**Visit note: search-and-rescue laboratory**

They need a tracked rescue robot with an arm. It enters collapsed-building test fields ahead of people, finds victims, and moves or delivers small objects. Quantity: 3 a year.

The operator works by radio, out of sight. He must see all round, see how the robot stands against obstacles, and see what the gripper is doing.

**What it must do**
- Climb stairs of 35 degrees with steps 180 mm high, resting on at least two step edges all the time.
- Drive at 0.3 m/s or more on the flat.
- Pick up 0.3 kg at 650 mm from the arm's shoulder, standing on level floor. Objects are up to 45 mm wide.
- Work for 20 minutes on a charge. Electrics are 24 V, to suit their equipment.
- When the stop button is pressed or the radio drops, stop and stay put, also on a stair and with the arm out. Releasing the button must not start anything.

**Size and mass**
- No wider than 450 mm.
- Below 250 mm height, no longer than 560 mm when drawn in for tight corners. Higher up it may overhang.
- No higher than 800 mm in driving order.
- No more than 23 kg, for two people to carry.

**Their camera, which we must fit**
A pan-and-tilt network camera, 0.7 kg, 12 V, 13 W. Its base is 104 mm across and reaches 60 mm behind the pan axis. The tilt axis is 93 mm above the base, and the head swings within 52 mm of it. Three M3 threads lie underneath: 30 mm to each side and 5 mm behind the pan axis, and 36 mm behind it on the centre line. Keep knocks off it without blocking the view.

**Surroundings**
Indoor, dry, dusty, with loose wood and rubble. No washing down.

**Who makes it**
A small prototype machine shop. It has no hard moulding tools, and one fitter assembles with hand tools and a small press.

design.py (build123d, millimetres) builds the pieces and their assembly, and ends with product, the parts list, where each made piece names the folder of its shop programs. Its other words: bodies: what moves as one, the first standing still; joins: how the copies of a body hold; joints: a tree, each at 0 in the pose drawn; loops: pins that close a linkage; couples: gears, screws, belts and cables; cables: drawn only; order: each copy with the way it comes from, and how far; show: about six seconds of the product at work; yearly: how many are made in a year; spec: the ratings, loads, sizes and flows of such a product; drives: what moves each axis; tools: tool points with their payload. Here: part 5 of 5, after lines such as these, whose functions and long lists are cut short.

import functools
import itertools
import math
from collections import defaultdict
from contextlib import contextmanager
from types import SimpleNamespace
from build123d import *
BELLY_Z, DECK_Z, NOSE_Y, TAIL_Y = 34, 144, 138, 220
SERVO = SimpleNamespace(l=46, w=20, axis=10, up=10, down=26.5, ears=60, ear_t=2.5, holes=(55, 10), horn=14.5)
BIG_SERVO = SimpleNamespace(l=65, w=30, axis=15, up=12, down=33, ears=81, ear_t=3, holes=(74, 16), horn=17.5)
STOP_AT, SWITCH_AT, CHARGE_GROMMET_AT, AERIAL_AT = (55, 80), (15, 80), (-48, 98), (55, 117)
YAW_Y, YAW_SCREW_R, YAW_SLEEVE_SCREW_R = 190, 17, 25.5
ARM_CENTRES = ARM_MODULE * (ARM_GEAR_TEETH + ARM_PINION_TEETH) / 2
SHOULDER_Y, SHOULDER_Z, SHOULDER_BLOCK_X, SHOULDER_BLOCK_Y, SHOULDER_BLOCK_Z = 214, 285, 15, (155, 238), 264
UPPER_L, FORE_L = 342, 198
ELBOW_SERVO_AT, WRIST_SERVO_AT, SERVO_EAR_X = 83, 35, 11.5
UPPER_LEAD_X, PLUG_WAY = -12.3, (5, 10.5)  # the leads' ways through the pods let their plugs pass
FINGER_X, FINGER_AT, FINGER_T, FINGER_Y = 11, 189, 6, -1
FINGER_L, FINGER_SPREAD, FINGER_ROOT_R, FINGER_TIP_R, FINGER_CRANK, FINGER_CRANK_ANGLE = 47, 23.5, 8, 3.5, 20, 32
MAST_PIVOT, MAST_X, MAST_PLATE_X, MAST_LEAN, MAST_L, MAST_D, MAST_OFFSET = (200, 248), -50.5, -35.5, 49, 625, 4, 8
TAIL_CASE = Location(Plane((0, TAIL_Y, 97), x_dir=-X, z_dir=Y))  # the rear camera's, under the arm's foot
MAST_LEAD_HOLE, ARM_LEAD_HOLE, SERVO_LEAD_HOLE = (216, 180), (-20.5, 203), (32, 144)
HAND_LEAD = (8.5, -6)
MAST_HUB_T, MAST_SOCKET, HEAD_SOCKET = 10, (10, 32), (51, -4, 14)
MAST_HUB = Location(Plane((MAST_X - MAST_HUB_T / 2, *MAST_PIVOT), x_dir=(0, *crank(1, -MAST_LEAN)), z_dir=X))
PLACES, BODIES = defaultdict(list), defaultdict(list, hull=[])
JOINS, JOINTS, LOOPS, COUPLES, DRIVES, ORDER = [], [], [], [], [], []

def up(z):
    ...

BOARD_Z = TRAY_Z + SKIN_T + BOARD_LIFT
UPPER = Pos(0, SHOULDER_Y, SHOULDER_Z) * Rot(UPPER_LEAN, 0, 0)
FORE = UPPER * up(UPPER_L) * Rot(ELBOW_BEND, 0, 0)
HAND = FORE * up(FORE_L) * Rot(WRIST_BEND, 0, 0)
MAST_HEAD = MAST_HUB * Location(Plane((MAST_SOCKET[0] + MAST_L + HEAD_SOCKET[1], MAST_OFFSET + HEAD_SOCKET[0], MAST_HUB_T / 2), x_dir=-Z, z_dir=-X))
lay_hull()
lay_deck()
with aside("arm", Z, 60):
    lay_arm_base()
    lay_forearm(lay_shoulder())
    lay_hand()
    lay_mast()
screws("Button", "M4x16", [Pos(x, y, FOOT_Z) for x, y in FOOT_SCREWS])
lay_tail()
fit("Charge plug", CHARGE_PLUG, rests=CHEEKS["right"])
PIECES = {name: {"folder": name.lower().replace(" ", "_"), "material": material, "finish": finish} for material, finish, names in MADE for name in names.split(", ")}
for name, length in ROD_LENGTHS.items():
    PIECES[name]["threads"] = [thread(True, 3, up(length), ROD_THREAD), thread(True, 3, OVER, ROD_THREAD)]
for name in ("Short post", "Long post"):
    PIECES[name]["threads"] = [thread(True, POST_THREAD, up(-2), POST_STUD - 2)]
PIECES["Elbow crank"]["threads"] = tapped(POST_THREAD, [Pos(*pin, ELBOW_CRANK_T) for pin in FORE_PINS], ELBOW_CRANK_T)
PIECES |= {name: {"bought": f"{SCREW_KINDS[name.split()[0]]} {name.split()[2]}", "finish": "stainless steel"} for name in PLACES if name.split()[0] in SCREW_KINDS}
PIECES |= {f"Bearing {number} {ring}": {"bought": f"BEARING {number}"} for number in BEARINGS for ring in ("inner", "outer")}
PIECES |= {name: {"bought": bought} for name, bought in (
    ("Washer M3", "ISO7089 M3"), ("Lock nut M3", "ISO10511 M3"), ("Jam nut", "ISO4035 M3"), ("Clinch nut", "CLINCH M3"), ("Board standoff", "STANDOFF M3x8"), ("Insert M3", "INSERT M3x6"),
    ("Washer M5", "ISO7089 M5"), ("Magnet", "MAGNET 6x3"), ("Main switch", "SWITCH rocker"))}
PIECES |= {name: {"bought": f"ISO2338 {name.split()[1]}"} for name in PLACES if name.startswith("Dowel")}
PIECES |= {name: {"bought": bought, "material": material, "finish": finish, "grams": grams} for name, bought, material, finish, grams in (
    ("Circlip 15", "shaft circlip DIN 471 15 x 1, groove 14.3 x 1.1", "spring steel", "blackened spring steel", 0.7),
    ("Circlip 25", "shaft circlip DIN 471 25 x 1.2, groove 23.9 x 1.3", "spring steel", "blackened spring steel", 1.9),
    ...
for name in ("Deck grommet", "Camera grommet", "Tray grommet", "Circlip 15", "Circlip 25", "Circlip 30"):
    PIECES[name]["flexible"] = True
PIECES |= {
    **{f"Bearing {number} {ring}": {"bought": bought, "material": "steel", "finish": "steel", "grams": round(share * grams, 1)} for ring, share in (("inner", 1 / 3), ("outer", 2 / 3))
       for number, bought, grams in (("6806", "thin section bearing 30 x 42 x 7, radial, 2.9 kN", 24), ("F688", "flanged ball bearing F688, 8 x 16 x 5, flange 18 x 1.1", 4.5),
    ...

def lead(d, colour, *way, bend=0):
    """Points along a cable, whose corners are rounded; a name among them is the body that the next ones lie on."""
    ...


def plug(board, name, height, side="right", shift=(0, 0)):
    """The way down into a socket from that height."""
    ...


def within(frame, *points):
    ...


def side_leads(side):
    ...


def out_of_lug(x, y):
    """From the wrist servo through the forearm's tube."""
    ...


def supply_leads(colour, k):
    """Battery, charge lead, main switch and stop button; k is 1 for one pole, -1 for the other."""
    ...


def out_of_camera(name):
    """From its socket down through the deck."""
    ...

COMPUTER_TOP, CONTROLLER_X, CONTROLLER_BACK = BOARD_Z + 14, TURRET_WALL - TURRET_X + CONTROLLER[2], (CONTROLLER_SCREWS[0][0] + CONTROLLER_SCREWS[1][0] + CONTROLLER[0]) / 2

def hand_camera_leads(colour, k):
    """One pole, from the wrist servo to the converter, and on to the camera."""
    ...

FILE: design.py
# Rails, all from the pack (7 x 2 cells: 25.2 V, 29.4 full, which each 24 V unit bears; 40 A):
#   motor rail, 25.2 V, 33 A peak: through the power board's 40 A fuse and 40 A relay K1, then a fuse for each branch (15, 15 and 7.5 A).
#     K1's coil is fed by the main switch, the stop button and the control board's watchdog, and holds only while the rail is up.
#     Releasing the stop starts nothing: the operator's reset first charges the rail through 10 ohm, and then K1 closes. The control board reads the rail
#   12 V 2 A and 5 V 2 A: converters U1 and U2, behind a 3 A fuse and the main switch
# Track motors (2 x 8 A peak): driver boards J2, 2 x 1.5 mm2; their encoders: control board J6 and J7;
#   their spring brakes (2 x 0.25 A): power board J7 and J8, beside K1's coil, so that they close whenever it drops
# Flipper motors (4 x 2.4 A peak): driver boards J3 and J4, 2 x 0.5 mm2; their angle sensors: control board J8 to J11. Their worms hold without power
# Arm (7 A peak, 2 x 0.75 mm2): power board J3, and J10 with the serial line of control board J3, run up through the yaw post to the servo controller;
#   a three-core bus lead goes to each base servo, and one by the elbow servo to the wrist servo. The servos' worms and the actuator's screw hold without power.
#   From the wrist servo: supply, return and data to the gripper's actuator, and two cores to the converter that gives the hand camera its 12 V.
#   Two cores from the controller's 12 V outlet run up the mast
# Tail camera: 12 V from power board J13, by a lead 150 mm longer than drawn, which is plugged in before the tail closes and folds up behind the board. Stop, switch, cameras and brakes have four kinds of two-pin plug, none of which fits another's socket
# Dome camera: 12 V from power board J6, Ethernet to the computer. Computer: 5 V and serial line from control board J2, coaxial lead to the aerial
CABLES = [
    *supply_leads("red", 1), *supply_leads("black", -1), *side_leads("left"), *side_leads("right"),
    lead(3, "grey", *plug("Power board", "control", 136)[::-1], (34, 84, 136), (34, 10, 136), *plug("Control board", "power", 121)),
    lead(3, "grey", *plug("Control board", "computer", 128)[::-1], (-24, -85, 128), (-24, -85, COMPUTER_TOP)),
    lead(4, "blue", *out_of_camera("network"), (-52, -42, 128), (-40, -92, 133), (-4, -85, 133), (-4, -85, COMPUTER_TOP)),  # its loop lets the deck lift
    lead(2.5, "black", *out_of_camera("power"), (-22, 24, 135), (0, 66, 135), (-1, 98, 131), *plug("Power board", "camera", 131)),
    lead(2, "black", (26, -110, BOARD_Z + 5), (26, -110, 128), (69, -70, 137), (69, 60, 137), (69, 100, 130), (69, 175, 130), (AERIAL_AT[0], 198, AERIAL_AT[1]), (AERIAL_AT[0], TAIL_Y - 9, AERIAL_AT[1])),
    lead(2, "black", *plug("Power board", "tail camera", 118)[::-1], *within(TAIL_CASE, (0, 10, -20), (0, 10, 0))),
    lead(2.5, "grey", *plug("Control board", "arm", 122)[::-1], (3, 20, 120), (-2, 96, 122), *plug("Power board", "arm signals", 122)),
    lead(4, "red", *plug("Power board", "arm", 126)[::-1], (3, YAW_Y, 126), (3, YAW_Y, 160), "turret", (3, YAW_Y, 204), (CONTROLLER_X, YAW_Y + 4, 204)),
    lead(2.5, "grey", *plug("Power board", "arm serial", 124)[::-1], (-3, YAW_Y - 2, 124), (-3, YAW_Y - 2, 160), "turret", (-3, YAW_Y - 2, 202), (CONTROLLER_X, 182, 202)),
    lead(3, "black", "turret", (CONTROLLER_X, 171, 196), (-24, 171, 196), (-24, YAW_Y - ARM_CENTRES + SERVO.w / 2, 196)),
    lead(3, "black", "turret", (CONTROLLER_X, 168, 204), (-27, 168, 204), (-8, 150, 210), (*SERVO_LEAD_HOLE, 210), (*SERVO_LEAD_HOLE, 240), (32, SHOULDER_Y + BIG_SERVO.axis - BIG_SERVO.l, 240)),
    lead(3, "black", "turret", (-43, CONTROLLER_BACK, 203), (-43, 217, 203), (ARM_LEAD_HOLE[0], 222, 203), (ARM_LEAD_HOLE[0], 247, 203), (ARM_LEAD_HOLE[0], 247, 236), (ARM_LEAD_HOLE[0], 226, 272), "upper arm",
         *within(UPPER, (ARM_LEAD_HOLE[0], 0, 10), (UPPER_LEAD_X - 1, 0, 23), (UPPER_LEAD_X - 1, 0, ELBOW_SERVO_AT + SERVO.axis - SERVO.l))),
    lead(3, "black", "upper arm", *within(UPPER, (UPPER_LEAD_X, 0, ELBOW_SERVO_AT + SERVO.axis), (UPPER_LEAD_X, 0, 120), (-18, 4, 140), (-18, 4, UPPER_L - 24)), "forearm",
         *within(FORE, (-18, 0, 2), (-18, 0, WRIST_SERVO_AT - SERVO.axis))),
    *[lead(1.5, colour, "forearm", *out_of_lug(1.6 * k, -1), *within(FORE, (24 + 1.6 * k, 14, FORE_L - 14 - 1.6 * k)), "hand",
           *within(HAND, (24 + 1.6 * k, -3 + 1.6 * k, 9), (HAND_LEAD[0], HAND_LEAD[1] + 1.6 * k, 14), (HAND_LEAD[0] + 1, HAND_LEAD[1] + 1.6 * k, 33), (8.8, -4 + 1.6 * k, 42)), bend=10)
      for colour, k in (("blue", -1), ("#8a3cb4", 0), ("white", 1))],
    *[camera_lead for colour, k in (("#d8c4b4", -1), ("#d8a890", 1)) for camera_lead in hand_camera_leads(colour, k)],
    lead(2, "#d8a890", "turret", (-42, CONTROLLER_BACK, MAST_LEAD_HOLE[1]), (-42, *MAST_LEAD_HOLE), (-57, *MAST_LEAD_HOLE), (-70, 214, 168), (-88, 211, 180), (-84, 202, 210), (-62, 172, 226),
         *within(MAST_HUB, (-30, MAST_OFFSET, MAST_HUB_T / 2)), *within(MAST_HEAD, (0, HEAD_SOCKET[0], -15), (0, 36, -15), (0, 36, 0)), bend=16),
]

product = {
    "name": "Tracked rescue robot with arm",
    "yearly": 3,
    "pieces": PIECES,
    "bodies": BODIES,
    "joins": JOINS,
    "joints": JOINTS,
    "loops": LOOPS,
    "couples": COUPLES,
    "drives": DRIVES,
    "tools": [{"on": "Palm-1", "at": (HAND * up(FINGER_AT + FINGER_L - 8)).position, "payload_kg": 0.3}],
    "cables": CABLES,  # but for the battery and charge leads, one for each pole, a lead of 2 mm or more holds all the cores of its plug, and ends where that plug sits
    "order": ORDER,
    "show": [
        {"move": {"left track": 360, "right track": 360, "left front flipper": 35, "right front flipper": 16, "left rear flipper": 35, "right rear flipper": -13, "camera pan": 56}, "seconds": 1.5},
        {"move": {"arm yaw": 50, "shoulder": -10, "elbow": -25, "wrist": 10, "camera pan": 120, "camera tilt": 30}, "seconds": 1.2},
        {"move": {"shoulder": 50, "elbow": -45, "wrist": -10, "camera tilt": -8}, "seconds": 1.3},
        {"move": {"gripper": 26}, "seconds": 0.6},
        {"move": {"shoulder": 0, "elbow": -60, "wrist": -30, "arm yaw": -45, "camera pan": 20, "camera tilt": 45}, "seconds": 1.6},
    ],
    "spec": {"grams": 18000, "volts": 24,  # the mass is an estimate
             "loads": [{"joint": drive["joint"], "newton_metres": drive["rated"]} for drive in DRIVES if drive["joint"] in ("left front flipper", "shoulder", "elbow", "wrist")]},
}
